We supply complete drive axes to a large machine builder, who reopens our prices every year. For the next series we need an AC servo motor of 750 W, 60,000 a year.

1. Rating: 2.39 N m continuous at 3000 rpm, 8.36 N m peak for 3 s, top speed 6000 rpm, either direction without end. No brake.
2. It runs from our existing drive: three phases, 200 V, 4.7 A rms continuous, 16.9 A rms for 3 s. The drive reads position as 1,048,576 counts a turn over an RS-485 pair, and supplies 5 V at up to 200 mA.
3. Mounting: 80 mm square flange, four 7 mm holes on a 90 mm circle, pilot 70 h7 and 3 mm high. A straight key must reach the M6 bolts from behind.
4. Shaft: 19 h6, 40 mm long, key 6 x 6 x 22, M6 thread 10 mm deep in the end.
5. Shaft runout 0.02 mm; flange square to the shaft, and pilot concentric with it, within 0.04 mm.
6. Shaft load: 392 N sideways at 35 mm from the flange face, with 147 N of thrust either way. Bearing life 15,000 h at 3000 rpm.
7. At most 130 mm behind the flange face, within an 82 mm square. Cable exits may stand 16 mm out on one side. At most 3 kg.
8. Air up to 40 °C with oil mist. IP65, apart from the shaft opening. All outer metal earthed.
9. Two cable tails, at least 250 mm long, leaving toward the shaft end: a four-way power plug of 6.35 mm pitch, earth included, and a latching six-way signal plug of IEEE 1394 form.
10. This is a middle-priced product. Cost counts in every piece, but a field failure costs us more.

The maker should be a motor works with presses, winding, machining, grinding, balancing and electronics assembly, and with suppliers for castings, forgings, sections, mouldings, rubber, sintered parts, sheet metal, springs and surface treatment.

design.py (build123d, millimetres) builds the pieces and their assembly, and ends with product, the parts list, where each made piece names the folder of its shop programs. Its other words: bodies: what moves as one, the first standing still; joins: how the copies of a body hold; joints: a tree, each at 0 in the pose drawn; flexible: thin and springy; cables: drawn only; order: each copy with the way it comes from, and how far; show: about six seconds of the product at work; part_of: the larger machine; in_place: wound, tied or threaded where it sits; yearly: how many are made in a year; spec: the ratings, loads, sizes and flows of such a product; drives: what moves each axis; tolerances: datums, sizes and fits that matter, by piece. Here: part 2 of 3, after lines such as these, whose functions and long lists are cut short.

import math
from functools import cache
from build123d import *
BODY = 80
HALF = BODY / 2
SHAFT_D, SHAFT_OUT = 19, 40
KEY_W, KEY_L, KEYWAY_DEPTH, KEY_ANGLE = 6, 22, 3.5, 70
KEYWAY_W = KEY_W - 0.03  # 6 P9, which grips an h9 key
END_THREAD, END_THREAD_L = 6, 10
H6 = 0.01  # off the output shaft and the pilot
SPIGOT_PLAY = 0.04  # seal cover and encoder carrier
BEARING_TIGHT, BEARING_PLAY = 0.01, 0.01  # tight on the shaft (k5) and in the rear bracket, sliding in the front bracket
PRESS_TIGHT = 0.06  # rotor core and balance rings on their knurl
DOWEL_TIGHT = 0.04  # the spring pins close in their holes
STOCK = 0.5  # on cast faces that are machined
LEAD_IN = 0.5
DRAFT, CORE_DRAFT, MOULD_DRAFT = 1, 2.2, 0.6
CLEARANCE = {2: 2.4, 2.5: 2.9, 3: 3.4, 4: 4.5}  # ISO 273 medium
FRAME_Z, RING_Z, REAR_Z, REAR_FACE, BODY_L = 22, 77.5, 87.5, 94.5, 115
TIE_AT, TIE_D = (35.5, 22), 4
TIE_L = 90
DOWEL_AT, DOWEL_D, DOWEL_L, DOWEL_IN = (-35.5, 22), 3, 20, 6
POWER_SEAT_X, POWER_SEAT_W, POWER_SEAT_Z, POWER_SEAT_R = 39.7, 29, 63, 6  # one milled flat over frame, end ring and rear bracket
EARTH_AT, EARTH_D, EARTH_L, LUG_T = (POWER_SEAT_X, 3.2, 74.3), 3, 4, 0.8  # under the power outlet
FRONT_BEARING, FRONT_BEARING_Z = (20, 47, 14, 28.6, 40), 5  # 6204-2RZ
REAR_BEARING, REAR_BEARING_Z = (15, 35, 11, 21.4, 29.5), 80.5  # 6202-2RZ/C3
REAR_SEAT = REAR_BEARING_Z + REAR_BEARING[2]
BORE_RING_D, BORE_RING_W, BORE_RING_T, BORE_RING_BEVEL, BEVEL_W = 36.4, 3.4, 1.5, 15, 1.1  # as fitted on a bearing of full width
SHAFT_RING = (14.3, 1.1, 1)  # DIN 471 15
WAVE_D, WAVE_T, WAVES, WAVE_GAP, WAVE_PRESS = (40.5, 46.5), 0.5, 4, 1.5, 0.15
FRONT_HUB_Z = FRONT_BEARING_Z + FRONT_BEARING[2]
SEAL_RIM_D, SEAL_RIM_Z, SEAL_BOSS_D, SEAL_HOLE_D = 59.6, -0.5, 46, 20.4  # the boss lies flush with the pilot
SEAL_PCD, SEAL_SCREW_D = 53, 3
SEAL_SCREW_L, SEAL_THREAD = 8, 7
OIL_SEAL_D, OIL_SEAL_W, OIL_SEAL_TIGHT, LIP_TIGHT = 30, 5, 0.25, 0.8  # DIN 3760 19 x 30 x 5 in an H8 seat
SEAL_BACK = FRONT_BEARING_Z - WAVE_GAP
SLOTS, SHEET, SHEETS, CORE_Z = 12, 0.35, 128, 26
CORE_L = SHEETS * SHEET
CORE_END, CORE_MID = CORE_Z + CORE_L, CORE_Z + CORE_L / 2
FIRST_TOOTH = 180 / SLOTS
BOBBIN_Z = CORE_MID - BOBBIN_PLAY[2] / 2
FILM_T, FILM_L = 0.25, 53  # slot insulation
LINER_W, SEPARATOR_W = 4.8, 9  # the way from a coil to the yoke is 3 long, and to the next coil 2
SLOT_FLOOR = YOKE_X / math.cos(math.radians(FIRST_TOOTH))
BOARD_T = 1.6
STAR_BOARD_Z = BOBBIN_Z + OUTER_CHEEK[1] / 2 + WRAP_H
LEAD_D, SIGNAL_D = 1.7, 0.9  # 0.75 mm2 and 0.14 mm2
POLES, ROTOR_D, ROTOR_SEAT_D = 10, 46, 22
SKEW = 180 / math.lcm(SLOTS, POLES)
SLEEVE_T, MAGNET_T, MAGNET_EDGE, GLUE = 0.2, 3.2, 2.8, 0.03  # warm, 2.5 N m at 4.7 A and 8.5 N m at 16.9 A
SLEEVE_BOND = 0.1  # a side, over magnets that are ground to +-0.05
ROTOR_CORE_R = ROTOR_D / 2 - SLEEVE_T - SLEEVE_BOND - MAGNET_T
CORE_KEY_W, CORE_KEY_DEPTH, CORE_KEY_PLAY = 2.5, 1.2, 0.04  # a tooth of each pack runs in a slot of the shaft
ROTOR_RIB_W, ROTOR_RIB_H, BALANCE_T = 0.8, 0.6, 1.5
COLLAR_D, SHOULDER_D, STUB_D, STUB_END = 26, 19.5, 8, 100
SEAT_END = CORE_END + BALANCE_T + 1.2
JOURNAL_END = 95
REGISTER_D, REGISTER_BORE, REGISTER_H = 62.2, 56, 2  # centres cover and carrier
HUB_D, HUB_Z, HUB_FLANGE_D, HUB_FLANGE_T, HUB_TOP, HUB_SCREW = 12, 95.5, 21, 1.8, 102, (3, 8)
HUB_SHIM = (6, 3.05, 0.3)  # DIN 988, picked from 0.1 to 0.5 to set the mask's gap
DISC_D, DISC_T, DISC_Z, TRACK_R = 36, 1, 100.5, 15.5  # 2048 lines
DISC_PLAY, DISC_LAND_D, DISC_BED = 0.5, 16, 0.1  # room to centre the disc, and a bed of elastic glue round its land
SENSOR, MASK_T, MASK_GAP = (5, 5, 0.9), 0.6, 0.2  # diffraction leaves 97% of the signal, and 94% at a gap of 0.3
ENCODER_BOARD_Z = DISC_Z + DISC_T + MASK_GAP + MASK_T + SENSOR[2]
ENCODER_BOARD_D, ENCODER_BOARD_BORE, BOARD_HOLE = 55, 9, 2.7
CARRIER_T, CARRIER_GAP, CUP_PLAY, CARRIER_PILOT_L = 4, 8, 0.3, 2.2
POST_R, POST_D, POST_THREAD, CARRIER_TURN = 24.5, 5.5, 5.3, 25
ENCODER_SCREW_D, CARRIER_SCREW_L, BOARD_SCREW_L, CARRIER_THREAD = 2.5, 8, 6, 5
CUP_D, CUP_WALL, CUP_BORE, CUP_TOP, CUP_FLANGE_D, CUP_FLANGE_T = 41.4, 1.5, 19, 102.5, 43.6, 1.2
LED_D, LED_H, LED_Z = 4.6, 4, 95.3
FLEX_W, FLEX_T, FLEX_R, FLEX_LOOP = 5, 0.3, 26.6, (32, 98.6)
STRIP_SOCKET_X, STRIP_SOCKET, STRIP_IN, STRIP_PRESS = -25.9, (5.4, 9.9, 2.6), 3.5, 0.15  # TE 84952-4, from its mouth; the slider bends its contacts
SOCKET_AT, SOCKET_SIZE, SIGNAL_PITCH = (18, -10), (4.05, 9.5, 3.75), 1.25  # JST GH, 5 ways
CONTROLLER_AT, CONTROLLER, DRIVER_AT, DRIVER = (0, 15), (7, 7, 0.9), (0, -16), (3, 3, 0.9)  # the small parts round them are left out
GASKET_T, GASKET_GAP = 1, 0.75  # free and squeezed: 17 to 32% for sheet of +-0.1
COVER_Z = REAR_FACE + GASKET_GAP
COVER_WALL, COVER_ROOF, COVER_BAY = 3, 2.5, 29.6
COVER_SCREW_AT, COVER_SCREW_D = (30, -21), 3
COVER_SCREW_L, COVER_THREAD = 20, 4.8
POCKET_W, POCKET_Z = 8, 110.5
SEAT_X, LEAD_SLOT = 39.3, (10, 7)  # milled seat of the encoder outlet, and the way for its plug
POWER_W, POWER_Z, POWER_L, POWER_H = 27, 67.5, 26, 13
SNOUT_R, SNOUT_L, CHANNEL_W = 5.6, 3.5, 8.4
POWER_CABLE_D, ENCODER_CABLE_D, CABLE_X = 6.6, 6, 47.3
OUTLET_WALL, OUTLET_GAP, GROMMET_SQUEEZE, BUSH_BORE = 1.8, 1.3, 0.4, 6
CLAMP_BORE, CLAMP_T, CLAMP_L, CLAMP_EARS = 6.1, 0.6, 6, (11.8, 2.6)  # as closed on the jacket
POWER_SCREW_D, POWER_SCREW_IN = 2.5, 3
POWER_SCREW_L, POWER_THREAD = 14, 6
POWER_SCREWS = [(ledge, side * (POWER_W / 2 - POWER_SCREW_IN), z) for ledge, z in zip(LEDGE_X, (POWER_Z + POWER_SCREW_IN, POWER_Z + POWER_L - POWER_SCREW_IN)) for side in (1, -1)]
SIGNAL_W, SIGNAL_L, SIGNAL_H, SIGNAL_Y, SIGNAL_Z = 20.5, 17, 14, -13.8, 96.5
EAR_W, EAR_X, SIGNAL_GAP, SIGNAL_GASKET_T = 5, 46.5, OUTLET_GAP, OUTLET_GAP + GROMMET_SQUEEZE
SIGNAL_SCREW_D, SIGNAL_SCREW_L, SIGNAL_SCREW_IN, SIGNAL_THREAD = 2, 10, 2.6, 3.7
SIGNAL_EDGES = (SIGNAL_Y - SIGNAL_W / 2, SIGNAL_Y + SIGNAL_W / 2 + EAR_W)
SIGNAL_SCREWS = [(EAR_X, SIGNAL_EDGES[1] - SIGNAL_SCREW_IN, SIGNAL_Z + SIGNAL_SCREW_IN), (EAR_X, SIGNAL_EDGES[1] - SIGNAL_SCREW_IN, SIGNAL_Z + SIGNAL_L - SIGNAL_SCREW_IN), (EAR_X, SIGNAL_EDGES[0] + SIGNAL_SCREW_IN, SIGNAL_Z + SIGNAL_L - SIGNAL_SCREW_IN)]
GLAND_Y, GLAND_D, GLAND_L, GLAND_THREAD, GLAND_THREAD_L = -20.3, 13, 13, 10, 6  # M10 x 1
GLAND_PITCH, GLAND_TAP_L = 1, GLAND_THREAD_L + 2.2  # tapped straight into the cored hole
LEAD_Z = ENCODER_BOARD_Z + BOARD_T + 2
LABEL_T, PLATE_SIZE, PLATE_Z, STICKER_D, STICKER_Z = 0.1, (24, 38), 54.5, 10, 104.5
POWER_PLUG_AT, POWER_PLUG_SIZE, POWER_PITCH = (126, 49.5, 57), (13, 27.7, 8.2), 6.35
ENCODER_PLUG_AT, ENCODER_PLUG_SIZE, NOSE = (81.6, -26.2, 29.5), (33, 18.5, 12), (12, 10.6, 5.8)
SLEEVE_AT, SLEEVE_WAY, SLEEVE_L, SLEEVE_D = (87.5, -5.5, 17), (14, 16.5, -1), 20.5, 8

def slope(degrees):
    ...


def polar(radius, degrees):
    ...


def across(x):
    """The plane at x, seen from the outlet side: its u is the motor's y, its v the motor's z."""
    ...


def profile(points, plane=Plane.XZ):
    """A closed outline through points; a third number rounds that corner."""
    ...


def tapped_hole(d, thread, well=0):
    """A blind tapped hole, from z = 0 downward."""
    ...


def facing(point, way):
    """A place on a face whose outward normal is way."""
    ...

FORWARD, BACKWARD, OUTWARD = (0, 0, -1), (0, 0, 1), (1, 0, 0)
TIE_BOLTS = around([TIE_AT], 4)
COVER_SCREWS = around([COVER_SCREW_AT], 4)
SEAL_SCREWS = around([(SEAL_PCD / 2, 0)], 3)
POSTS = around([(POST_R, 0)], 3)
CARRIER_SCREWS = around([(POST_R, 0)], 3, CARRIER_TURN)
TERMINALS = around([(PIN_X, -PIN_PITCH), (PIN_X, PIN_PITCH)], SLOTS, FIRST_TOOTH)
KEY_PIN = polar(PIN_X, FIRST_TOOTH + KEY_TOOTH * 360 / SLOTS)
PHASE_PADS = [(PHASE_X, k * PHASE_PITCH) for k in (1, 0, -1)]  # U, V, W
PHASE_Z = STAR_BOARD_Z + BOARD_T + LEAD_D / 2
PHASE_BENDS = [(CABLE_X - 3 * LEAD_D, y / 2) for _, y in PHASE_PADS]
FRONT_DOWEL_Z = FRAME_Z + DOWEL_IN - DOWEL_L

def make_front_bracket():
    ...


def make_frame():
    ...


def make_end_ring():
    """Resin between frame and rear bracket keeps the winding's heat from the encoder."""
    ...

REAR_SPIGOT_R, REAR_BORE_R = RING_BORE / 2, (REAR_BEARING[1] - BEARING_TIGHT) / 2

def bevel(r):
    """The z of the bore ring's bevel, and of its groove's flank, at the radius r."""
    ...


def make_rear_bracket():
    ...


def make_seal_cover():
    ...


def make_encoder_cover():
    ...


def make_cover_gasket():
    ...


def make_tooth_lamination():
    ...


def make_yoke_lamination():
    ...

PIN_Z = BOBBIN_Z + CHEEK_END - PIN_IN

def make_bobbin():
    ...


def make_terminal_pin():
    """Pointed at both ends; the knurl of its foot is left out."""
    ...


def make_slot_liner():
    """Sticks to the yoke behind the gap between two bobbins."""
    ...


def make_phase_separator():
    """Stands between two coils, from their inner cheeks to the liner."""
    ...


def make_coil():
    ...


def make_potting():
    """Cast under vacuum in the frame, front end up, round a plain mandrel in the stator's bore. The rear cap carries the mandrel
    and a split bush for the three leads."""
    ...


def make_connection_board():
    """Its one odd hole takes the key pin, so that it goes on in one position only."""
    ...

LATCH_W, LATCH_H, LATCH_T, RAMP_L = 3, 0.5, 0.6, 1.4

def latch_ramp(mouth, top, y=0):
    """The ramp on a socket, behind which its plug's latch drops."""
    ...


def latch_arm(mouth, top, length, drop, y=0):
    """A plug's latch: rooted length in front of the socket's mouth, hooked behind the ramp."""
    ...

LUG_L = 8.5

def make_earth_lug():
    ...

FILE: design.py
# ================================================================ rotor

SHAFT_R, FRONT_JOURNAL_R, REAR_JOURNAL_R = (SHAFT_D - H6) / 2, (FRONT_BEARING[0] + BEARING_TIGHT) / 2, (REAR_BEARING[0] + BEARING_TIGHT) / 2
STUB_R, COLLAR_END = STUB_D / 2 - H6, CORE_Z - BALANCE_T
SHAFT_FRONT = [(SHAFT_R - LEAD_IN, -SHAFT_OUT), (SHAFT_R, LEAD_IN - SHAFT_OUT), (SHAFT_R, FRONT_BEARING_Z - 1), (FRONT_JOURNAL_R, FRONT_BEARING_Z), (FRONT_JOURNAL_R, FRONT_HUB_Z), (COLLAR_D / 2 - 0.3, FRONT_HUB_Z), (COLLAR_D / 2, FRONT_HUB_Z + 0.3)]
SHAFT_REAR = [(STUB_R - LEAD_IN, STUB_END), (STUB_R, STUB_END - LEAD_IN), (STUB_R, JOURNAL_END), (REAR_JOURNAL_R - LEAD_IN, JOURNAL_END), (REAR_JOURNAL_R, JOURNAL_END - 1), (REAR_JOURNAL_R, REAR_BEARING_Z),
              (SHOULDER_D / 2, REAR_BEARING_Z), (SHOULDER_D / 2, SEAT_END), (ROTOR_SEAT_D / 2 - LEAD_IN, SEAT_END), (ROTOR_SEAT_D / 2, SEAT_END - 1), (ROTOR_SEAT_D / 2, COLLAR_END), (COLLAR_D / 2, COLLAR_END)]
HUB_THREAD = HUB_SCREW[1] - (HUB_TOP - STUB_END) + 1
CORE_KEY_X = ROTOR_SEAT_D / 2 - CORE_KEY_DEPTH


def make_shaft():
    """The keyway faces +x."""
    with BuildPart() as shaft:
        revolve(profile([(0, -SHAFT_OUT), *SHAFT_FRONT, *SHAFT_REAR[::-1], (0, STUB_END)]), Axis.Z)
        revolve(profile([(SHAFT_RING[0] / 2, REAR_SEAT), (COLLAR_D, REAR_SEAT), (COLLAR_D, REAR_SEAT + SHAFT_RING[1]), (SHAFT_RING[0] / 2, REAR_SEAT + SHAFT_RING[1])]), Axis.Z, mode=Mode.SUBTRACT)
        with BuildSketch(across(SHAFT_D / 2 - KEYWAY_DEPTH)):
            with Locations((0, -SHAFT_OUT)):
                SlotCenterToCenter(2 * KEY_L, KEYWAY_W, rotation=90)
        extrude(amount=KEY_W, mode=Mode.SUBTRACT)
        with BuildSketch(across(CORE_KEY_X)):
            with Locations((0, SEAT_END)):
                SlotCenterToCenter(2 * (SEAT_END - CORE_Z), CORE_KEY_W, rotation=90)
        extrude(amount=CORE_KEY_W, mode=Mode.SUBTRACT)
        with Locations(facing((0, 0, -SHAFT_OUT), FORWARD)):
            add(tapped_hole(END_THREAD, END_THREAD_L), mode=Mode.SUBTRACT)
            CounterSinkHole(END_THREAD / 2, END_THREAD / 2 + 0.4, 1, 60)
        with Locations((0, 0, STUB_END)):
            add(tapped_hole(HUB_SCREW[0], HUB_THREAD), mode=Mode.SUBTRACT)
            CounterSinkHole(HUB_SCREW[0] / 2, HUB_SCREW[0] / 2 + 0.4, 1, 60)
    return shaft.part


def make_key():
    with BuildPart() as key:
        with Locations((SHAFT_D / 2 - KEYWAY_DEPTH, 0, -SHAFT_OUT)):
            Box(KEY_W, KEY_W, KEY_L, align=(Align.MIN, Align.CENTER, Align.MIN))
        chamfer(key.edges().filter_by(Axis.Z), 0.25)
    return key.part


def make_rotor_lamination():
    """The poles lie half the skew off the key, so that a pack that is turned over gives the other row."""
    with BuildPart() as lamination:
        with BuildSketch():
            Circle(ROTOR_CORE_R - GLUE)
            with PolarLocations(ROTOR_CORE_R, POLES, 180 / POLES + SKEW / 2):
                Rectangle(2 * ROTOR_RIB_H, ROTOR_RIB_W)
            Circle((ROTOR_SEAT_D - PRESS_TIGHT) / 2, mode=Mode.SUBTRACT)
            with Locations((CORE_KEY_X + 0.2, 0)):
                RectangleRounded(2 * CORE_KEY_DEPTH, CORE_KEY_W - CORE_KEY_PLAY, 0.2, align=(Align.MIN, Align.CENTER))
        extrude(amount=SHEET)
    return lamination.part


def make_magnet():
    side = 180 / POLES - math.degrees((ROTOR_RIB_W / 2 + GLUE) / ROTOR_CORE_R)
    with BuildPart() as magnet:
        with BuildSketch():
            with BuildLine():
                inner = ThreePointArc(polar(ROTOR_CORE_R, -side), (ROTOR_CORE_R, 0), polar(ROTOR_CORE_R, side))
                outer = ThreePointArc(polar(ROTOR_CORE_R + MAGNET_EDGE, -side), (ROTOR_CORE_R + MAGNET_T, 0), polar(ROTOR_CORE_R + MAGNET_EDGE, side))
                Line(inner @ 0, outer @ 0)
                Line(inner @ 1, outer @ 1)
            make_face()
        extrude(amount=CORE_L / 2)
    return magnet.part


def washer(outside, bore, thick):
    with BuildPart() as ring:
        with BuildSketch():
            Circle(outside / 2)
            Circle(bore / 2, mode=Mode.SUBTRACT)
        extrude(amount=thick)
    return ring.part


BALANCE_D = ROTOR_D - 2 * SLEEVE_T - SLEEVE_BOND
BALANCE_LEAD = [(BALANCE_D / 2 - 0.3, BALANCE_T), (BALANCE_D / 2, BALANCE_T - 0.3)]


def make_balance_ring():
    """No smaller than the magnets' crowns: its chamfer leads the sleeve over them."""
    bore = (ROTOR_SEAT_D - PRESS_TIGHT) / 2
    with BuildPart() as ring:
        revolve(profile([(bore, 0), (bore, BALANCE_T), *BALANCE_LEAD, (BALANCE_D / 2, 0)]), Axis.Z)
    return ring.part


def make_magnet_sleeve():
    return washer(ROTOR_D, ROTOR_D - 2 * SLEEVE_T, CORE_L + 2 * BALANCE_T)


# ================================================================ encoder

HUB_SPIGOT_R, HUB_FLOOR = (HUB_D - DISC_PLAY) / 2, STUB_END + HUB_SHIM[2]
HUB_SEAT = [(HUB_SPIGOT_R - 0.3, HUB_TOP), (HUB_SPIGOT_R, HUB_TOP - 0.3), (HUB_SPIGOT_R, DISC_Z), (DISC_LAND_D / 2, DISC_Z), (DISC_LAND_D / 2, DISC_Z - DISC_BED), (HUB_FLANGE_D / 2, DISC_Z - DISC_BED)]
HUB_NECK = [(HUB_D / 2 - 0.3, HUB_Z), (HUB_D / 2, HUB_Z + 0.3), (HUB_D / 2, DISC_Z - HUB_FLANGE_T), (HUB_FLANGE_D / 2, DISC_Z - HUB_FLANGE_T)]
HUB_BORE = [(STUB_D / 2 + 0.3, HUB_Z), (STUB_D / 2, HUB_Z + 0.3), (STUB_D / 2, HUB_FLOOR), (CLEARANCE[HUB_SCREW[0]] / 2, HUB_FLOOR), (CLEARANCE[HUB_SCREW[0]] / 2, HUB_TOP)]


def make_encoder_hub():
    with BuildPart() as hub:
        revolve(profile([*HUB_SEAT, *HUB_NECK[::-1], *HUB_BORE]), Axis.Z)
    return hub.part


def make_encoder_disc():
    return washer(DISC_D, HUB_D, DISC_T)


CARRIER_TOP, CARRIER_STEP = REAR_FACE + CARRIER_T, REAR_FACE + CUP_FLANGE_T + 0.2
CARRIER_PILOT_R = (REGISTER_BORE - SPIGOT_PLAY) / 2


@cache
def carrier_casting():
    outside, bore, lean = CARRIER_PILOT_R + STOCK, (CUP_D + CUP_PLAY) / 2, CARRIER_T * slope(CORE_DRAFT)
    recess, foot, step = (CUP_FLANGE_D + CUP_PLAY) / 2, REAR_FACE - STOCK, CARRIER_STEP
    with BuildPart() as casting:
        revolve(profile([(recess + 0.1, foot), (outside, foot), (outside - lean, CARRIER_TOP, 0.3), (bore + lean, CARRIER_TOP, 0.3), (bore, step), (recess, step)]), Axis.Z)
        with Locations(*[(*p, CARRIER_TOP) for p in POSTS]):
            Cone(POST_D / 2 + 0.1, POST_D / 2 - 0.1, ENCODER_BOARD_Z + STOCK - CARRIER_TOP, align=(Align.CENTER, Align.CENTER, Align.MIN))
        # The ring is open where the flexible strip rises
        extrude(profile([(-CARRIER_GAP / 2, foot), (CARRIER_GAP / 2, foot), (CARRIER_GAP / 2 + 2 * lean, CARRIER_TOP), (-CARRIER_GAP / 2 - 2 * lean, CARRIER_TOP)], Plane.YZ), -HALF, mode=Mode.SUBTRACT)
    return casting.part


def make_encoder_carrier():
    with BuildPart() as carrier:
        add(carrier_casting())
        split(bisect_by=Plane.XY.offset(REAR_FACE))
        split(bisect_by=Plane.XY.offset(ENCODER_BOARD_Z), keep=Keep.BOTTOM)
        with Locations((0, 0, REAR_FACE)):
            add(washer(BODY, 2 * CARRIER_PILOT_R, CARRIER_PILOT_L), mode=Mode.SUBTRACT)
        with Locations(*[(*p, ENCODER_BOARD_Z) for p in POSTS]):
            add(tapped_hole(ENCODER_SCREW_D, POST_THREAD), mode=Mode.SUBTRACT)
        with Locations(*[(*p, CARRIER_TOP) for p in CARRIER_SCREWS]):
            Hole(CLEARANCE[ENCODER_SCREW_D] / 2)
    return carrier.part


def make_encoder_cup():
    """Shades the disc, and holds the light source under its track."""
    outside, floor, step, lean = CUP_D / 2, REAR_FACE + CUP_WALL + 0.3, REAR_FACE + CUP_FLANGE_T, 0.15
    with BuildPart() as cup:
        revolve(profile([(CUP_BORE / 2, REAR_FACE), (CUP_FLANGE_D / 2, REAR_FACE), (CUP_FLANGE_D / 2, step), (outside, step), (outside - lean, CUP_TOP), (outside - CUP_WALL + lean, CUP_TOP),
                         (outside - CUP_WALL, floor, 0.5), (CUP_BORE / 2 + lean, floor)]), Axis.Z)
        # A tongue lies in the carrier's opening
        with Locations((-outside + 1, 0, REAR_FACE)):
            Box(4.5, CARRIER_GAP - CUP_PLAY, floor - REAR_FACE, align=(Align.MAX, Align.CENTER, Align.MIN))
        with Locations((-TRACK_R, 0, floor)):
            Cone(LED_D / 2 + 1.2, LED_D / 2 + 1.1, LED_Z + LED_H - floor, align=(Align.CENTER, Align.CENTER, Align.MIN))
        with Locations((-TRACK_R, 0, CUP_TOP)):
            Hole(LED_D / 2 + GLUE)
        with Locations((-TRACK_R + LED_D / 2 + 1, 0, REAR_FACE)):
            Box(HALF, FLEX_W + 0.4, LED_Z - REAR_FACE, align=(Align.MAX, Align.CENTER, Align.MIN), mode=Mode.SUBTRACT)
    return cup.part


def make_light_source():
    with BuildPart() as led:
        revolve(profile([(0, 0), (LED_D / 2, 0), (LED_D / 2, LED_H - 1), (LED_D / 2 - 0.4, LED_H - 1), (LED_D / 4, LED_H, 1.2), (0, LED_H)]), Axis.Z)
    return led.part


def make_flexible_strip():
    """Rises through the carrier's opening, and loops round the board's edge into its socket."""
    low, high, (far, bend) = LED_Z - FLEX_T / 2, ENCODER_BOARD_Z + BOARD_T + STRIP_SOCKET[2] / 2, FLEX_LOOP
    with BuildPart() as strip:
        with BuildLine(Plane.XZ) as run:
            FilletPolyline((-TRACK_R + LED_D / 2 + 0.5, low), (-FLEX_R, low), (-FLEX_R, bend), (-far, bend), (-far, high), (STRIP_SOCKET_X + STRIP_IN, high), radius=1.5)
        with BuildSketch(across(-TRACK_R + LED_D / 2 + 0.5)):
            with Locations((0, low)):
                Rectangle(FLEX_W, FLEX_T)
        sweep(path=run.line)
    return strip.part


def make_strip_socket():
    with BuildPart() as socket:
        with Locations((STRIP_SOCKET_X, 0, STRIP_SOCKET[2] / 2)):
            Box(*STRIP_SOCKET, align=(Align.MIN, Align.CENTER, Align.CENTER))
            # The ears of the slider that clamps the strip
            Box(0.9, STRIP_SOCKET[1] + 2, STRIP_SOCKET[2], align=(Align.MIN, Align.CENTER, Align.CENTER))
            Box(STRIP_IN, FLEX_W + 0.1, FLEX_T - STRIP_PRESS, align=(Align.MIN, Align.CENTER, Align.CENTER), mode=Mode.SUBTRACT)
    return socket.part


def make_encoder_board():
    with BuildPart() as board:
        with BuildSketch():
            Circle(ENCODER_BOARD_D / 2)
            Circle(ENCODER_BOARD_BORE / 2, mode=Mode.SUBTRACT)
            with Locations(*POSTS):
                Circle(BOARD_HOLE / 2, mode=Mode.SUBTRACT)
        extrude(amount=BOARD_T)
    return board.part


def make_photo_sensor():
    with BuildPart() as sensor:
        Box(*SENSOR, align=(Align.CENTER, Align.CENTER, Align.MAX))
    return sensor.part


def make_slit_mask():
    with BuildPart() as mask:
        Box(*SENSOR[:2], MASK_T, align=(Align.CENTER, Align.CENTER, Align.MAX))
    return mask.part


def chip(size):
    with BuildPart() as package:
        Box(*size, align=(Align.CENTER, Align.CENTER, Align.MIN))
    return package.part


SIGNAL_PLUG = (5.7, 7.5, 2.8)
SIGNAL_PLUG_X, SOCKET_MOUTH = SOCKET_AT[0] - 0.6, SOCKET_AT[0] + 2.45


def make_signal_socket():
    with BuildPart() as socket:
        with Locations((SOCKET_MOUTH, SOCKET_AT[1], 0)):
            Box(*SOCKET_SIZE, align=(Align.MAX, Align.CENTER, Align.MIN))
        extrude(latch_ramp(SOCKET_MOUTH, SOCKET_SIZE[2], SOCKET_AT[1]), LATCH_W / 2, both=True)
        with Locations((SIGNAL_PLUG_X, SOCKET_AT[1], 2)):
            Box(SIGNAL_PLUG[0], SIGNAL_PLUG[1] + 0.05, SIGNAL_PLUG[2] + 0.05, align=(Align.MIN, Align.CENTER, Align.CENTER), mode=Mode.SUBTRACT)
    return socket.part


def make_signal_plug():
    with BuildPart() as plug:
        with Locations((SIGNAL_PLUG_X, SOCKET_AT[1], 2)):
            Box(*SIGNAL_PLUG, align=(Align.MIN, Align.CENTER, Align.CENTER))
        extrude(latch_arm(SOCKET_MOUTH, SOCKET_SIZE[2], SIGNAL_PLUG_X + SIGNAL_PLUG[0] - SOCKET_MOUTH, 1, SOCKET_AT[1]), LATCH_W / 2, both=True)
    return plug.part


# ================================================================ outlets

POWER_RIM, POWER_TOP, POWER_MID = POWER_SEAT_X + OUTLET_GAP, HALF + POWER_H, POWER_Z + POWER_L / 2
FOOT_R, LEDGE_R = 2.5, 3


def arch(radius, foot, z):
    """The section of a snout: round about the cable, with drafted legs down to x = foot."""
    leg = radius + (CABLE_X - foot) * slope(DRAFT)
    with BuildSketch(Plane.XY.offset(z)) as section:
        with BuildLine():
            crown = ThreePointArc((CABLE_X, -radius), (CABLE_X + radius, 0), (CABLE_X, radius))
            Polyline(crown @ 1, (foot, leg), (foot, -leg), crown @ 0)
        make_face()
    return section.sketch


def corner_squares(x, screws, middle, radius):
    """A square in each screw's corner, rounded about the screw."""
    with BuildSketch(across(x)) as squares:
        for _, y, z in screws:
            with Locations((y + math.copysign(6 - radius, y - middle[0]), z + math.copysign(6 - radius, z - middle[1]))):
                RectangleRounded(12, 12, radius)
    return squares.sketch


def power_room(x, inset=0.0):
    with BuildSketch(across(x)) as room:
        with Locations((0, POWER_MID)):
            RectangleRounded(POWER_W - 2 * (OUTLET_WALL + inset), POWER_L - 2 * (OUTLET_WALL + inset), 1)
        add(across(0).to_local_coords(corner_squares(0, POWER_SCREWS, (0, POWER_MID), LEDGE_R + 1.2 + inset)), mode=Mode.SUBTRACT)
    return room.sketch


@cache
def power_skin():
    with BuildPart() as skin:
        with BuildSketch(across(POWER_RIM)):
            with Locations((0, POWER_MID)):
                RectangleRounded(POWER_W, POWER_L, 1.2)
        extrude(amount=POWER_TOP - POWER_RIM, taper=DRAFT)
        fillet(skin.edges().group_by(Axis.X)[-1].filter_by(Axis.Z), 0.9)
        extrude(arch(SNOUT_R, POWER_RIM, POWER_Z - SNOUT_L), SNOUT_L + 1)
        # The snout's end has draft too
        extrude(profile([(POWER_RIM, POWER_Z - SNOUT_L), (POWER_TOP + 1, POWER_Z - SNOUT_L + (POWER_TOP + 1 - POWER_RIM) * slope(DRAFT)), (POWER_TOP + 1, POWER_Z - SNOUT_L)]), POWER_W / 2, both=True, mode=Mode.SUBTRACT)
        for screws in (POWER_SCREWS[:2], POWER_SCREWS[2:]):
            extrude(corner_squares(POWER_TOP, screws, (0, POWER_MID), LEDGE_R), screws[0][0] - POWER_TOP, taper=DRAFT, mode=Mode.SUBTRACT)
    return skin.part


def hollow(rim, deep):
    """The inside of an outlet, rounded under its roof."""
    with BuildPart() as room:
        extrude(rim, deep, taper=DRAFT)
        fillet(room.edges().group_by(Axis.X)[-1], OUTLET_WALL / 4)
    return room.part


def make_power_outlet():
    with BuildPart() as outlet:
        add(power_skin())
        add(hollow(power_room(POWER_RIM), POWER_TOP - OUTLET_WALL - POWER_RIM), mode=Mode.SUBTRACT)
        extrude(arch(CHANNEL_W / 2, POWER_RIM, POWER_Z - SNOUT_L), SNOUT_L + OUTLET_WALL + 1, mode=Mode.SUBTRACT)
        # Feet set the squeeze of the grommet
        with Locations(*[facing((POWER_SEAT_X, y, z), OUTWARD) for _, y, z in POWER_SCREWS]):
            Cylinder(FOOT_R, OUTLET_GAP, align=(Align.CENTER, Align.CENTER, Align.MIN))
            Cone(CLEARANCE[POWER_SCREW_D] / 2 + 0.1, CLEARANCE[POWER_SCREW_D] / 2 - 0.05, POWER_H, align=(Align.CENTER, Align.CENTER, Align.MIN), mode=Mode.SUBTRACT)
    return outlet.part


BUSH_Z = (POWER_Z - SNOUT_L, POWER_Z + OUTLET_WALL)


def make_power_grommet():
    """Gasket and cable bush in one: screwing the outlet down closes it on the jacket."""
    foot = POWER_SEAT_X - GROMMET_SQUEEZE / 2
    with BuildPart() as grommet:
        with BuildSketch(across(foot)):
            with Locations((0, POWER_MID)):
                Rectangle(POWER_W, POWER_L)
            with Locations((0, POWER_Z)):
                Rectangle(2 * SNOUT_R, 2 * SNOUT_L)
            add(across(0).to_local_coords(corner_squares(0, POWER_SCREWS, (0, POWER_MID), FOOT_R + 0.1)), mode=Mode.SUBTRACT)
            add(across(0).to_local_coords(power_room(0, 0.3)), mode=Mode.SUBTRACT)
        extrude(amount=OUTLET_GAP + GROMMET_SQUEEZE)
        extrude(arch(CHANNEL_W / 2 + GROMMET_SQUEEZE / 2, foot, BUSH_Z[0]), BUSH_Z[1] - BUSH_Z[0])
        with Locations((CABLE_X, 0, BUSH_Z[1])):
            Hole(BUSH_BORE / 2)
    return grommet.part


CLAMP_Z = BUSH_Z[1] + 0.15
JACKET_END = CLAMP_Z + CLAMP_L + 0.2


def make_cord_clamp():
    """Crimped on the jacket; its ears bear on the outlet's wall on both sides of the cable's channel."""
    with BuildPart() as clamp:
        with BuildSketch():
            Circle(CLAMP_BORE / 2 + CLAMP_T)
            RectangleRounded(*CLAMP_EARS[::-1], 0.9)
            Circle(CLAMP_BORE / 2, mode=Mode.SUBTRACT)
            RectangleRounded(*(size - 2 * CLAMP_T for size in CLAMP_EARS[::-1]), 0.3, mode=Mode.SUBTRACT)
        extrude(amount=CLAMP_L)
    return clamp.part


SIGNAL_RIM, SIGNAL_TOP, SIGNAL_MID = SEAT_X + SIGNAL_GAP, HALF + SIGNAL_H, (SIGNAL_Y, SIGNAL_Z + SIGNAL_L / 2)
SIGNAL_FOOT_R, BARREL_R, BARREL_L, COLLAR_T = 2.1, 6.7, 11, 0.8


def signal_room(x):
    inner, outer, front, back = SIGNAL_Y + SIGNAL_W / 2 - OUTLET_WALL, SIGNAL_EDGES[0] + OUTLET_WALL, SIGNAL_Z + GLAND_THREAD_L, SIGNAL_Z + SIGNAL_L - OUTLET_WALL
    corner = (SIGNAL_SCREWS[2][1] + 3.7, SIGNAL_SCREWS[2][2] - 3.7)
    return profile([(inner, SIGNAL_Z + OUTLET_WALL, 1), (inner, back, 1), (corner[0], back, 1), (*corner, 2), (outer, corner[1], 1), (outer, front, 1), (GLAND_Y + BARREL_R, front, 0.6), (GLAND_Y + BARREL_R, SIGNAL_Z + OUTLET_WALL, 1)], across(x))


@cache
def signal_skin():
    with BuildPart() as skin:
        with BuildSketch(across(SIGNAL_RIM)):
            with Locations(SIGNAL_MID):
                RectangleRounded(SIGNAL_W, SIGNAL_L, 2)
        extrude(amount=SIGNAL_TOP - SIGNAL_RIM, taper=DRAFT)
        fillet(skin.edges().group_by(Axis.X)[-1], 1.5)
        with BuildSketch(across(SIGNAL_RIM)):
            with Locations((SIGNAL_EDGES[1], SIGNAL_MID[1])):
                RectangleRounded(2 * EAR_W, SIGNAL_L, 2, align=(Align.MAX, Align.CENTER))
        extrude(amount=EAR_X - SIGNAL_RIM, taper=DRAFT)
        with Locations((0, GLAND_Y, 0)):
            add(extrude(arch(BARREL_R, SIGNAL_RIM, SIGNAL_Z), BARREL_L, mode=Mode.PRIVATE))
        extrude(profile([(SIGNAL_RIM, SIGNAL_Z + BARREL_L), (SIGNAL_TOP + 1, SIGNAL_Z + BARREL_L), (SIGNAL_TOP + 1, SIGNAL_Z + BARREL_L - 0.3)], Plane.XZ.offset(-SIGNAL_EDGES[0] - 0.3)), BARREL_R, mode=Mode.SUBTRACT)
        extrude(corner_squares(SIGNAL_TOP, SIGNAL_SCREWS[2:], SIGNAL_MID, 2.6), EAR_X - SIGNAL_TOP, taper=DRAFT, mode=Mode.SUBTRACT)
    return skin.part


@cache
def signal_moulding():
    with BuildPart() as outlet:
        add(signal_skin())
        add(hollow(signal_room(SIGNAL_RIM), SIGNAL_TOP - OUTLET_WALL - SIGNAL_RIM), mode=Mode.SUBTRACT)
        # The ear is cored between its screws
        with BuildSketch(across(SIGNAL_RIM)):
            with Locations((SIGNAL_EDGES[1] - EAR_W / 2 - 0.6, SIGNAL_MID[1])):
                RectangleRounded(3.2, 6, 1)
        extrude(amount=EAR_X - OUTLET_WALL - SIGNAL_RIM, taper=DRAFT, mode=Mode.SUBTRACT)
        with Locations(*[facing((SEAT_X, y, z), OUTWARD) for _, y, z in SIGNAL_SCREWS]):
            Cylinder(SIGNAL_FOOT_R, SIGNAL_GAP, align=(Align.CENTER, Align.CENTER, Align.MIN))
            Cylinder(CLEARANCE[SIGNAL_SCREW_D] / 2, EAR_X - SEAT_X, align=(Align.CENTER, Align.CENTER, Align.MIN), mode=Mode.SUBTRACT)
        with Locations((CABLE_X, GLAND_Y, SIGNAL_Z)):
            Cone((GLAND_THREAD - GLAND_PITCH) / 2, (GLAND_THREAD - GLAND_PITCH) / 2 - 0.1, BARREL_L - 1.2, align=(Align.CENTER, Align.CENTER, Align.MIN), mode=Mode.SUBTRACT)
    return outlet.part


def make_encoder_outlet():
    with BuildPart() as outlet:
        add(signal_moulding())
        with Locations(facing((CABLE_X, GLAND_Y, SIGNAL_Z), FORWARD)):
            Hole(GLAND_THREAD / 2, GLAND_TAP_L)
    return outlet.part


def make_encoder_grommet():
    """Gasket of the encoder outlet; its collar lines the slot in the cover."""
    with BuildPart() as grommet:
        with BuildSketch():
            with Locations((sum(SIGNAL_EDGES) / 2, SIGNAL_MID[1])):
                RectangleRounded(SIGNAL_W + EAR_W, SIGNAL_L, 2)
            add(across(0).to_local_coords(corner_squares(0, SIGNAL_SCREWS, SIGNAL_MID, SIGNAL_FOOT_R + 0.1)), mode=Mode.SUBTRACT)
        extrude(amount=SIGNAL_GASKET_T)
        with BuildSketch():
            with Locations((SOCKET_AT[1], LEAD_Z)):
                RectangleRounded(*LEAD_SLOT, 2)
        extrude(amount=-COVER_WALL)
        with BuildSketch():
            with Locations((SOCKET_AT[1], LEAD_Z)):
                RectangleRounded(*(size - 2 * COLLAR_T for size in LEAD_SLOT), 2 - COLLAR_T)
        extrude(amount=COVER_WALL, both=True, mode=Mode.SUBTRACT)
    return grommet.part

def make_cable_gland():
    """Its thread points to -z."""
    r, bore = GLAND_D / 2, ENCODER_CABLE_D / 2
    with BuildPart() as gland:
        revolve(profile([(bore, -GLAND_THREAD_L), (GLAND_THREAD / 2, -GLAND_THREAD_L), (GLAND_THREAD / 2, 0), (r, 0), (r, 2), (r - 1, 2), (r - 1, 3), (r, 3), (r, GLAND_L - 3), (r - 1.5, GLAND_L, 0.6), (bore, GLAND_L)]), Axis.Z)
        with Locations((0, 0, 3)):
            with PolarLocations(r + 0.15, 20):
                Cylinder(0.5, GLAND_L, align=(Align.CENTER, Align.CENTER, Align.MIN), mode=Mode.SUBTRACT)
    return gland.part


# ================================================================ labels and plugs


def make_nameplate():
    with BuildPart() as plate:
        with BuildSketch():
            RectangleRounded(*PLATE_SIZE, 2)
        extrude(amount=LABEL_T)
    return plate.part


def make_sticker():
    with BuildPart() as sticker:
        with BuildSketch():
            Circle(STICKER_D / 2)
        extrude(amount=LABEL_T)
    return sticker.part


POWER_WAYS = [(1.5 - k) * POWER_PITCH for k in range(4)]  # U, V, W, earth


def make_power_plug():
    """Lies on z = 0; the wires enter at x = 0."""
    length, width, height = POWER_PLUG_SIZE
    with BuildPart() as plug:
        Box(length, width, height, align=(Align.MIN, Align.CENTER, Align.MIN))
        fillet(plug.edges().filter_by(Axis.X), 0.8)
        with BuildSketch(across(length)):
            with Locations(*[(y, height / 2) for y in POWER_WAYS]):
                Circle(2.8)
        extrude(amount=length)
        for side in (1, -1):
            latch = [(2, 0), (4, 0), (4, 1.2), (19, 1.2), (19, 0.2), (21, 0.2), (23, 1.6), (23, 2.4), (2, 2.4)]
            extrude(profile([(x, side * (width / 2 - 0.2 + y)) for x, y in latch], Plane.XY.offset(height / 2)), 2, both=True)
        with Locations(*[facing((0, y, height / 2), (-1, 0, 0)) for y in POWER_WAYS]):
            CounterBoreHole(1.6, 2.6, 8, 2 * length)
    return plug.part


PIN_TIP, EARTH_LEAD = 23, 2.5  # the earth makes first and breaks last


def crimp_pin(tip):
    with BuildPart() as pin:
        revolve(profile([(3, 0), (3, 1.4), (8, 1.4), (8, 1.6), (13, 1.6), (13, 1.05), (tip - 1, 1.05), (tip, 0.4), (tip, 0)], Plane.XY), Axis.X)
    return pin.part


def make_power_pin():
    return crimp_pin(PIN_TIP)


def make_earth_pin():
    return crimp_pin(PIN_TIP + EARTH_LEAD)


def nose_section(x, inset=0.0):
    w, h, mid = NOSE[1] / 2 - inset, NOSE[2] / 2 - inset, ENCODER_PLUG_SIZE[2] / 2
    return profile([(w, mid - h, 0.4), (w, mid + h, 0.4), (2 - w, mid + h), (-w, mid + h - 1.6), (-w, mid - h + 1.6), (2 - w, mid - h)], across(x))


def make_encoder_plug():
    """Lies on z = 0; the cable enters at x = 0."""
    length, width, height = ENCODER_PLUG_SIZE
    with BuildPart() as plug:
        side = [(0, 5.6), (9, 6.9), (17, width / 2), (length, width / 2)]
        extrude(profile([*side, *[(x, -y) for x, y in side[::-1]]], Plane.XY), height)
        chamfer(plug.edges().group_by(Axis.Z)[-1] + plug.edges().group_by(Axis.Z)[0], 0.4)
        for way in (1, -1):
            # Squeeze button and latch finger
            extrude(profile([(x, way * y) for x, y in [(10, 6.5), (10.3, 8.6), (16, 10.6), (18.5, 10.6), (20.5, 8.2)]], Plane.XY.offset(height / 2)), 4, both=True)
            extrude(profile([(x, way * y) for x, y in [(length, 6), (length + 6, 6), (length + 6, 7.6), (length + 4.5, 8.4), (length, 8.4)]], Plane.XY.offset(height / 2)), 3, both=True)
            # The two snaps of the shell: a window in each tab, and the seam round it
            for x, y, turn in ((4.5, 6.25, 8), (length - 5, width / 2, 0)):
                with Locations(Pos(x, way * y, height) * Rot(0, 0, way * turn)):
                    with Locations((0, 0, 0.5 - height / 2)):
                        Box(1.4, 1.6, 6, mode=Mode.SUBTRACT)
                    with Locations((0, -way * 1.1)):
                        Box(5.2, 0.2, 1, mode=Mode.SUBTRACT)
                    with Locations((-2.5, 0), (2.5, 0)):
                        Box(0.2, 2.2, 2 * height - 3, mode=Mode.SUBTRACT)
        with Locations(facing((0, 0, height / 2), (-1, 0, 0))):
            Hole(ENCODER_CABLE_D / 2 + 0.1, 6)
    return plug.part


def shield_tabs():
    """Two tabs of the shield lie over the insert's tip."""
    with BuildPart() as tabs:
        with Locations(*[(ENCODER_PLUG_SIZE[0] + NOSE[0] - 2, y, (ENCODER_PLUG_SIZE[2] + NOSE[2]) / 2) for y in (-2.2, 3)]):
            Box(1.6, 1.4, 0.3, align=(Align.MIN, Align.CENTER, Align.MAX))
    return tabs.part


def make_plug_shield():
    with BuildPart() as shield:
        extrude(nose_section(ENCODER_PLUG_SIZE[0]), NOSE[0] - 2)
        extrude(nose_section(ENCODER_PLUG_SIZE[0], 0.3), NOSE[0], mode=Mode.SUBTRACT)
        add(shield_tabs())
        with Locations((ENCODER_PLUG_SIZE[0] + 3, 0.5, (ENCODER_PLUG_SIZE[2] + NOSE[2]) / 2)):
            Hole(0.6, 0.3)
    return shield.part


def make_plug_insert():
    tip = ENCODER_PLUG_SIZE[0] + NOSE[0]
    with BuildPart() as insert:
        extrude(nose_section(ENCODER_PLUG_SIZE[0], 0.3), NOSE[0] - 2)
        extrude(nose_section(tip - 2), 2)
        add(shield_tabs(), mode=Mode.SUBTRACT)
        with Locations((tip, 0, ENCODER_PLUG_SIZE[2] / 2)):
            Box(7, 6.4, 1.8, align=(Align.MAX, Align.CENTER, Align.CENTER), mode=Mode.SUBTRACT)
    return insert.part


def make_shrink_sleeve():
    r, bore = SLEEVE_D / 2, POWER_CABLE_D / 2
    with BuildPart() as sleeve:
        revolve(profile([(bore, 0), (r, 0), (r, SLEEVE_L - 5, 6), (bore - 0.2, SLEEVE_L), (bore - 0.8, SLEEVE_L), (bore, SLEEVE_L - 5)]), Axis.Z)
    return sleeve.part


# ================================================================ standard parts


def cap_screw(d, length):
    """ISO 4762."""
    head, key = {3: (5.5, 2.5), 4: (7, 3)}[d]
    with BuildPart() as screw:
        revolve(profile([(0, -length), (0.39 * d, -length), (d / 2, 0.12 * d - length), (d / 2, 0), (head / 2, 0), (head / 2, 0.9 * d), (head / 2 - 0.09 * d, d), (0, d)]), Axis.Z)
        with BuildSketch(Plane.XY.offset(d)):
            RegularPolygon(key / 2, 6, major_radius=False)
        extrude(amount=-0.55 * d, mode=Mode.SUBTRACT)
    return screw.part


def pan_screw(d, length):
    """ISO 7045."""
    head, high = {2: (4, 1.6), 2.5: (5, 2.1), 3: (5.6, 2.4)}[d]
    with BuildPart() as screw:
        revolve(profile([(0, -length), (0.39 * d, -length), (d / 2, 0.12 * d - length), (d / 2, 0), (head / 2, 0), (head / 2, high, 0.55 * high), (0, high)]), Axis.Z)
        with BuildSketch(Plane.XY.offset(high)):
            Rectangle(d, 0.24 * d)
            Rectangle(0.24 * d, d)
        extrude(amount=-0.6 * high, mode=Mode.SUBTRACT)
    return screw.part


def dowel(length):
    """ISO 8752, as fitted."""
    r = (DOWEL_D + DOWEL_TIGHT) / 2
    with BuildPart() as pin:
        revolve(profile([(r - 0.6, 0), (r - 0.25, 0), (r, 0.6), (r, length - 0.6), (r - 0.25, length), (r - 0.6, length)]), Axis.Z)
        Box(DOWEL_D, 0.3, length, align=(Align.MIN, Align.CENTER, Align.MIN), mode=Mode.SUBTRACT)
    return pin.part


def ball_path(bearing):
    """Radius of the balls' path, and of a ball."""
    return (bearing[0] + bearing[1]) / 4, 0.15 * (bearing[1] - bearing[0])


def inner_ring(bearing):
    (bore, _, width, shoulder, _), (path, ball) = bearing, ball_path(bearing)
    with BuildPart() as ring:
        revolve(profile([(bore / 2, 0, 0.6), (shoulder / 2, 0), (shoulder / 2, width), (bore / 2, width, 0.6)]), Axis.Z)
        with Locations((0, 0, width / 2)):
            Torus(path, ball + 0.02, mode=Mode.SUBTRACT)
    return ring.part


def outer_ring(bearing):
    """With its two non-contact seals; the row of balls is one ring."""
    (_, outside, width, inner, shoulder), (path, ball) = bearing, ball_path(bearing)
    with BuildPart() as ring:
        side = [(inner / 2 + 0.1, 0.3), (shoulder / 2, 0.3), (shoulder / 2, 0), (outside / 2, 0, 0.6)]
        revolve(profile([*side, *[(p[0], width - p[1], *p[2:]) for p in side[::-1]]]), Axis.Z)
        with Locations((0, 0, width / 2)):
            Torus(path, ball)
    return ring.part


def retaining_ring(groove, width, thick):
    """DIN 471 with a positive width, DIN 472 with a negative one."""
    eye = groove / 2 + 0.65 * width
    with BuildPart() as ring:
        with BuildSketch():
            Circle(max(groove / 2, groove / 2 + width))
            Circle(min(groove / 2, groove / 2 + width), mode=Mode.SUBTRACT)
            with Locations(*[polar(eye + 0.3 * width, math.degrees(side * 2.8 / eye)) for side in (1, -1)]):
                Circle(1.7)
                Circle(0.85, mode=Mode.SUBTRACT)
            Rectangle(groove, 2, align=(Align.MIN, Align.CENTER), mode=Mode.SUBTRACT)
        extrude(amount=thick)
    return ring.part


def make_bore_ring():
    rim = [(r, bevel(r) - REAR_BEARING_Z + BORE_RING_T) for r in (REAR_BORE_R - 0.5, BORE_RING_D)]
    with BuildPart() as ring:
        add(retaining_ring(BORE_RING_D, -BORE_RING_W, BORE_RING_T))
        revolve(profile([*rim, (rim[1][0], rim[0][1])]), Axis.Z, mode=Mode.SUBTRACT)
    return ring.part


def make_wave_washer():
    """About its middle plane."""
    swing = (WAVE_GAP - WAVE_T) / 2 + WAVE_PRESS
    with BuildPart() as spring:
        rims = [Edge.make_spline([Vector(*polar(d / 2, a), swing * math.cos(math.radians(WAVES * a)) - WAVE_T / 2) for a in range(0, 360, 9)], periodic=True) for d in WAVE_D]
        add(Solid.extrude(Face.make_surface_from_curves(*rims), (0, 0, WAVE_T)))
    return spring.part


def make_oil_seal():
    """Its closed back lies on z = 0; the spring side and the main lip face +z."""
    r, lip, w = (OIL_SEAL_D + OIL_SEAL_TIGHT) / 2, (SHAFT_D - LIP_TIGHT) / 2, OIL_SEAL_W
    with BuildPart() as seal:
        revolve(profile([(r, 0), (r, w), (r - 1.2, w), (r - 1.2, 1.2), (lip + 2.4, 1.2), (lip + 2.4, w - 0.6), (lip + 0.9, w - 0.6), (lip, w - 1.4), (lip + 1.2, 1.2), (lip + 0.2, 0.2), (lip + 0.2, 0)]), Axis.Z)
    return seal.part


# ================================================================ assembly

MOTOR = Location(Plane(origin=(0, 0, HALF), x_dir=(-1, 0, 0), z_dir=(0, 1, 0)))
ROTOR = MOTOR * Rot(0, 0, KEY_ANGLE)
POWER_PLUG = Pos(*POWER_PLUG_AT[:2]) * Rot(0, 0, POWER_PLUG_AT[2])
ENCODER_PLUG = Pos(*ENCODER_PLUG_AT[:2]) * Rot(0, 0, ENCODER_PLUG_AT[2])
SLEEVE = Location(Plane(origin=SLEEVE_AT, x_dir=Vector(SLEEVE_WAY).cross(Vector(0, 0, 1)), z_dir=SLEEVE_WAY))
EARTH = MOTOR * Location(Plane(origin=EARTH_AT, x_dir=BACKWARD, z_dir=OUTWARD))
TURNED_OVER = Rot(180, 0, 0)
TEETH = [MOTOR * Pos(0, 0, BOBBIN_Z) * Rot(0, 0, FIRST_TOOTH + k * 360 / SLOTS) for k in range(SLOTS)]
SLOT_PLACES = [tooth * Rot(0, 0, FIRST_TOOTH) for tooth in TEETH]
SEPARATOR = Pos(SLOT_FLOOR - FILM_T - GLUE - SEPARATOR_W / 2, FILM_T / 2) * Rot(90, 0, 0)
STICKER_Y = HALF - (STICKER_Z - COVER_Z + STOCK) * slope(DRAFT)

if __name__ == "__main__":
    tooth_sheet, yoke_sheet, rotor_sheet = make_tooth_lamination(), make_yoke_lamination(), make_rotor_lamination()
    bobbin, coil, magnet, balance_ring, power_pin = make_bobbin(), make_coil(), make_magnet(), make_balance_ring(), make_power_pin()
    liner, separator, terminal_pin = make_slot_liner(), make_phase_separator(), make_terminal_pin()
    tie_bolt, seal_screw, cover_screw = cap_screw(TIE_D, TIE_L), pan_screw(SEAL_SCREW_D, SEAL_SCREW_L), pan_screw(COVER_SCREW_D, COVER_SCREW_L)
    carrier_screw, board_screw = pan_screw(ENCODER_SCREW_D, CARRIER_SCREW_L), pan_screw(ENCODER_SCREW_D, BOARD_SCREW_L)
    power_screw, signal_screw, pin = pan_screw(POWER_SCREW_D, POWER_SCREW_L), pan_screw(SIGNAL_SCREW_D, SIGNAL_SCREW_L), dowel(DOWEL_L)
    assembly = Compound(children=[
        MOTOR * make_frame(),  # Frame-1
        MOTOR * make_front_bracket(),  # Front bracket-1
        MOTOR * make_end_ring(),  # End ring-1
        MOTOR * make_rear_bracket(),  # Rear bracket-1
        *[MOTOR * Pos(*p, REAR_FACE) * tie_bolt for p in TIE_BOLTS],  # Tie bolt
        *[MOTOR * Pos(*DOWEL_AT, z) * pin for z in (FRONT_DOWEL_Z, RING_Z - DOWEL_IN)],  # Dowel
        *[MOTOR * Pos(0, 0, CORE_Z + k * SHEET) * tooth_sheet for k in range(SHEETS)],  # Tooth lamination
        *[MOTOR * Pos(0, 0, CORE_Z + k * SHEET) * yoke_sheet for k in range(SHEETS)],  # Yoke lamination
        *[place * bobbin for place in TEETH],  # Bobbin
        *[place * coil for place in TEETH],  # Coil
        *[place * Location(across(SLOT_FLOOR - FILM_T)) * liner for place in SLOT_PLACES],  # Slot liner
        *[place * SEPARATOR * separator for place in SLOT_PLACES],  # Phase separator
        *[MOTOR * Pos(*p, PIN_Z) * terminal_pin for p in (*TERMINALS, KEY_PIN)],  # Terminal pin
        MOTOR * make_potting(),  # Potting-1
        MOTOR * Pos(0, 0, STAR_BOARD_Z) * make_connection_board(),  # Connection board-1
        EARTH * make_earth_lug(),  # Earth lug-1
        EARTH * Pos(0, 0, LUG_T) * pan_screw(EARTH_D, EARTH_L),  # Earth screw-1
        ROTOR * make_shaft(),  # Shaft-1
        ROTOR * make_key(),  # Key-1
        *[ROTOR * Pos(0, 0, CORE_Z + k * SHEET) * (Pos(0, 0, SHEET) * TURNED_OVER if k < SHEETS / 2 else Location()) * rotor_sheet for k in range(SHEETS)],  # Rotor lamination
        *[ROTOR * Pos(0, 0, CORE_Z + row * CORE_L / 2) * Rot(0, 0, (row - 0.5) * SKEW + k * 360 / POLES) * magnet for row in range(2) for k in range(POLES)],  # Magnet
        *[ROTOR * Pos(0, 0, z) * balance_ring for z in (COLLAR_END, CORE_END)],  # Balance ring
        ROTOR * Pos(0, 0, COLLAR_END) * make_magnet_sleeve(),  # Magnet sleeve-1
        ROTOR * Pos(0, 0, FRONT_BEARING_Z) * inner_ring(FRONT_BEARING),  # Front bearing inner-1
        MOTOR * Pos(0, 0, FRONT_BEARING_Z) * outer_ring(FRONT_BEARING),  # Front bearing outer-1
        ROTOR * Pos(0, 0, REAR_BEARING_Z) * inner_ring(REAR_BEARING),  # Rear bearing inner-1
        MOTOR * Pos(0, 0, REAR_BEARING_Z) * outer_ring(REAR_BEARING),  # Rear bearing outer-1
        MOTOR * Pos(0, 0, REAR_BEARING_Z - BORE_RING_T) * make_bore_ring(),  # Bore retaining ring-1
        ROTOR * Pos(0, 0, REAR_SEAT) * retaining_ring(SHAFT_RING[0], 2.2, SHAFT_RING[2]),  # Shaft retaining ring-1
        MOTOR * Pos(0, 0, FRONT_BEARING_Z - WAVE_GAP / 2) * make_wave_washer(),  # Wave washer-1
        MOTOR * make_seal_cover(),  # Seal cover-1
        MOTOR * facing((0, 0, SEAL_BACK), FORWARD) * make_oil_seal(),  # Oil seal-1
        *[MOTOR * facing((*p, SEAL_RIM_Z), FORWARD) * seal_screw for p in SEAL_SCREWS],  # Seal cover screw
        MOTOR * make_encoder_cup(),  # Encoder cup-1
        MOTOR * Pos(-TRACK_R, 0, LED_Z) * make_light_source(),  # Light source-1
        MOTOR * make_flexible_strip(),  # Flexible strip-1
        MOTOR * make_encoder_carrier(),  # Encoder carrier-1
        *[MOTOR * Pos(*p, CARRIER_TOP) * carrier_screw for p in CARRIER_SCREWS],  # Carrier screw
        ROTOR * Pos(0, 0, STUB_END) * washer(*HUB_SHIM),  # Hub shim-1
        ROTOR * make_encoder_hub(),  # Encoder hub-1
        ROTOR * Pos(0, 0, DISC_Z) * make_encoder_disc(),  # Encoder disc-1
        ROTOR * Pos(0, 0, HUB_TOP) * cap_screw(*HUB_SCREW),  # Hub screw-1
        MOTOR * Pos(0, 0, ENCODER_BOARD_Z) * make_encoder_board(),  # Encoder board-1
        MOTOR * Pos(-TRACK_R, 0, ENCODER_BOARD_Z) * make_photo_sensor(),  # Photo sensor-1
        MOTOR * Pos(-TRACK_R, 0, ENCODER_BOARD_Z - SENSOR[2]) * make_slit_mask(),  # Slit mask-1
        MOTOR * Pos(*CONTROLLER_AT, ENCODER_BOARD_Z + BOARD_T) * chip(CONTROLLER),  # Encoder controller-1
        MOTOR * Pos(*DRIVER_AT, ENCODER_BOARD_Z + BOARD_T) * chip(DRIVER),  # Line driver-1
        MOTOR * Pos(0, 0, ENCODER_BOARD_Z + BOARD_T) * make_strip_socket(),  # Strip socket-1
        MOTOR * Pos(0, 0, ENCODER_BOARD_Z + BOARD_T) * make_signal_socket(),  # Signal socket-1
        MOTOR * Pos(0, 0, ENCODER_BOARD_Z + BOARD_T) * make_signal_plug(),  # Signal plug-1
        *[MOTOR * Pos(*p, ENCODER_BOARD_Z + BOARD_T) * board_screw for p in POSTS],  # Board screw
        MOTOR * Pos(0, 0, (REAR_FACE + COVER_Z - GASKET_T) / 2) * make_cover_gasket(),  # Cover gasket-1
        MOTOR * make_encoder_cover(),  # Encoder cover-1
        *[MOTOR * Pos(*p, POCKET_Z) * cover_screw for p in COVER_SCREWS],  # Cover screw
        MOTOR * make_power_grommet(),  # Power grommet-1
        MOTOR * Pos(CABLE_X, 0, CLAMP_Z) * make_cord_clamp(),  # Cord clamp-1
        MOTOR * make_power_outlet(),  # Power outlet-1
        *[MOTOR * facing(p, OUTWARD) * power_screw for p in POWER_SCREWS],  # Power outlet screw
        MOTOR * Location(across((SEAT_X + SIGNAL_RIM - SIGNAL_GASKET_T) / 2)) * make_encoder_grommet(),  # Encoder grommet-1
        MOTOR * make_encoder_outlet(),  # Encoder outlet-1
        *[MOTOR * facing(p, OUTWARD) * signal_screw for p in SIGNAL_SCREWS],  # Encoder outlet screw
        MOTOR * facing((CABLE_X, GLAND_Y, SIGNAL_Z), FORWARD) * make_cable_gland(),  # Cable gland-1
        Pos(0, PLATE_Z, BODY) * make_nameplate(),  # Nameplate-1
        Pos(0, STICKER_Z, HALF + STICKER_Y) * Rot(-DRAFT, 0, 0) * make_sticker(),  # Sticker-1
        SLEEVE * make_shrink_sleeve(),  # Shrink sleeve-1
        POWER_PLUG * make_power_plug(),  # Power plug-1
        *[POWER_PLUG * Pos(0, y, POWER_PLUG_SIZE[2] / 2) * power_pin for y in POWER_WAYS[:3]],  # Power pin
        POWER_PLUG * Pos(0, POWER_WAYS[3], POWER_PLUG_SIZE[2] / 2) * make_earth_pin(),  # Earth pin-1
        ENCODER_PLUG * make_encoder_plug(),  # Encoder plug-1
        ENCODER_PLUG * make_plug_shield(),  # Encoder plug shield-1
        ENCODER_PLUG * make_plug_insert(),  # Encoder plug insert-1
    ])


# ================================================================ product


def copies(name, count):
    return [f"{name}-{k + 1}" for k in range(count)]


def way(place, point, heading):
    """A cable's point and heading, given in the frame of place."""
    start, ahead = (place * Pos(point)).position, (place * Pos(Vector(point) + Vector(heading))).position
    return ["housing", list(start), list((ahead - start).normalized())]


def lying(points, before, after):
    """Points of a cable that lies free, each heading from its one neighbour to the other."""
    row = [Vector(p) for p in (before[1], *points, after[1])]
    return [before, *[way(Location(), b, (c - b).normalized() + (b - a).normalized()) for a, b, c in zip(row, row[1:], row[2:])], after]


def signal_lead(k):
    """The lead k ways from the middle. A loop under the roof lets the cover be laid aside before the plug is drawn."""
    near, far, middle, high = SIGNAL_PLUG_X + SIGNAL_PLUG[0], 13, SOCKET_AT[1] + 5.7, BODY_L - COVER_ROOF - 1.5
    y, close = SOCKET_AT[1] + k * SIGNAL_PITCH, SOCKET_AT[1] + k * SIGNAL_D * 1.1
    r = middle - y
    loop = [((near, y, LEAD_Z), OUTWARD), ((near + r, middle, LEAD_Z + 1), (0, 1, 0.15)), ((near, middle + r, LEAD_Z + 2), (-1, 0, 0.12)),
            ((far, middle + r, high - 1), (-1, 0, 0.1)), ((far - r, middle, high - 0.3), (0, -1, 0.05)), ((far, y, high), OUTWARD), ((near + 2, y, high), OUTWARD)]
    out = [((SEAT_X - COVER_WALL, close, LEAD_Z), OUTWARD), ((SIGNAL_RIM + 1, close, LEAD_Z), OUTWARD), ((CABLE_X + k * SIGNAL_D, GLAND_Y + 4, LEAD_Z - 0.3), (0, -1, -0.1)),
           ((CABLE_X + k * SIGNAL_D, GLAND_Y, SIGNAL_Z + GLAND_THREAD_L), FORWARD), ((CABLE_X + k * SIGNAL_D, GLAND_Y, SIGNAL_Z + 2), FORWARD)]
    return [way(MOTOR, *bend) for bend in loop + out]


def phase_lead(pad, bend):
    """From its hole in the connection board, through the end ring's window."""
    heading = (Vector(bend) - Vector(pad)).normalized()
    level = Vector(*pad, PHASE_Z) + heading * 2 * LEAD_D
    return [way(MOTOR, (*pad, STAR_BOARD_Z + BOARD_T), heading + Vector(0, 0, 0.5)), way(MOTOR, level, heading), way(MOTOR, (*bend, PHASE_Z), heading)]


def power_core(inside, side, up, y):
    """One core of the power pigtail: from its terminal, along its place in the jacket, to its pin at y."""
    high = POWER_PLUG_SIZE[2] / 2
    jacketed = [[body, list(Vector(point) + Vector(heading).cross(Vector(ABOVE)).normalized() * side + Vector(ABOVE) * up), heading] for body, point, heading in JACKET]
    return [*inside, *jacketed, way(SLEEVE, (side, -up, SLEEVE_L), BACKWARD), way(POWER_PLUG, (-1, y, high + 0.3), (1, 0, -0.15)), way(POWER_PLUG, (3, y, high), OUTWARD)]


def stacked(group, sheets):
    return {"group": group, "steps": [{"put": sheets[:1]}, *[put(name, REAR, 2) for name in sheets[1:]]]}


def wound(k):
    """A bobbin gets its pins and its coil, and slides onto its tooth."""
    steps = [{"put": [BOBBINS[k]]}, put(PINS[2 * k:2 * k + 2], REAR, 8), {"put": [COILS[k]], "in_place": "wound"}]
    return {"group": f"winding {k + 1}", "steps": steps}, put(f"@winding {k + 1}", way(TEETH[k], (0, 0, 0), OUTWARD)[2], 15)


def made(name, material, finish, **more):
    return {name: {"folder": name.lower().replace(" ", "_"), "material": material, "finish": finish, **more}}


def put(names, side, travel):
    return {"put": [names] if isinstance(names, str) else names, "from": list(side), "travel": travel}


FRONT, REAR, LEFT, ABOVE = (0, -1, 0), (0, 1, 0), (-1, 0, 0), (0, 0, 1)
BLACK, BLACK_RESIN = "#3c3c42 paint", "#38383d plastic"
LEAD_COLOURS = ["#d0453c plastic", "white plastic", "#1c3fa8 plastic", "#8fb56a plastic"]
SIGNAL_COLOURS = ["red plastic", "black plastic", "light blue plastic", "white plastic", "green plastic"]
# The earth lead lies in a loop, so that it is the last to be pulled taut
EARTH_LOOP = [((43.5, -10.4, 79.6), (0.3, 0, 1)), ((47, -5.3, 84.8), (0.4, 1, 0)), ((49.3, 0, 79.4), FORWARD)]
POWER_LAY = [(-47.6, 44, 38.5), (-47.5, 14, 31), (-40.5, -14.5, 20), (-20, -39.5, 10), (15.5, -49.3, 8), (55, -37.5, 13)]
JACKET = [way(MOTOR, (CABLE_X, 0, JACKET_END), FORWARD), *lying(POWER_LAY, way(MOTOR, (CABLE_X, 0, BUSH_Z[0] - 1), FORWARD), way(SLEEVE, (0, 0, 0), BACKWARD)), way(SLEEVE, (0, 0, SLEEVE_L - 5), BACKWARD)]
CORE_STARTS = [*map(phase_lead, PHASE_PADS, PHASE_BENDS), [way(EARTH, (0, LUG_L, 1.6), (0, 1, 0)), *[way(MOTOR, *bend) for bend in EARTH_LOOP]]]
CORE_PLACES = [(-1, 1.3), (-1.6, -0.4), (0.2, -1.5), (1.6, 0.3)]  # U, V, W and earth in the jacket
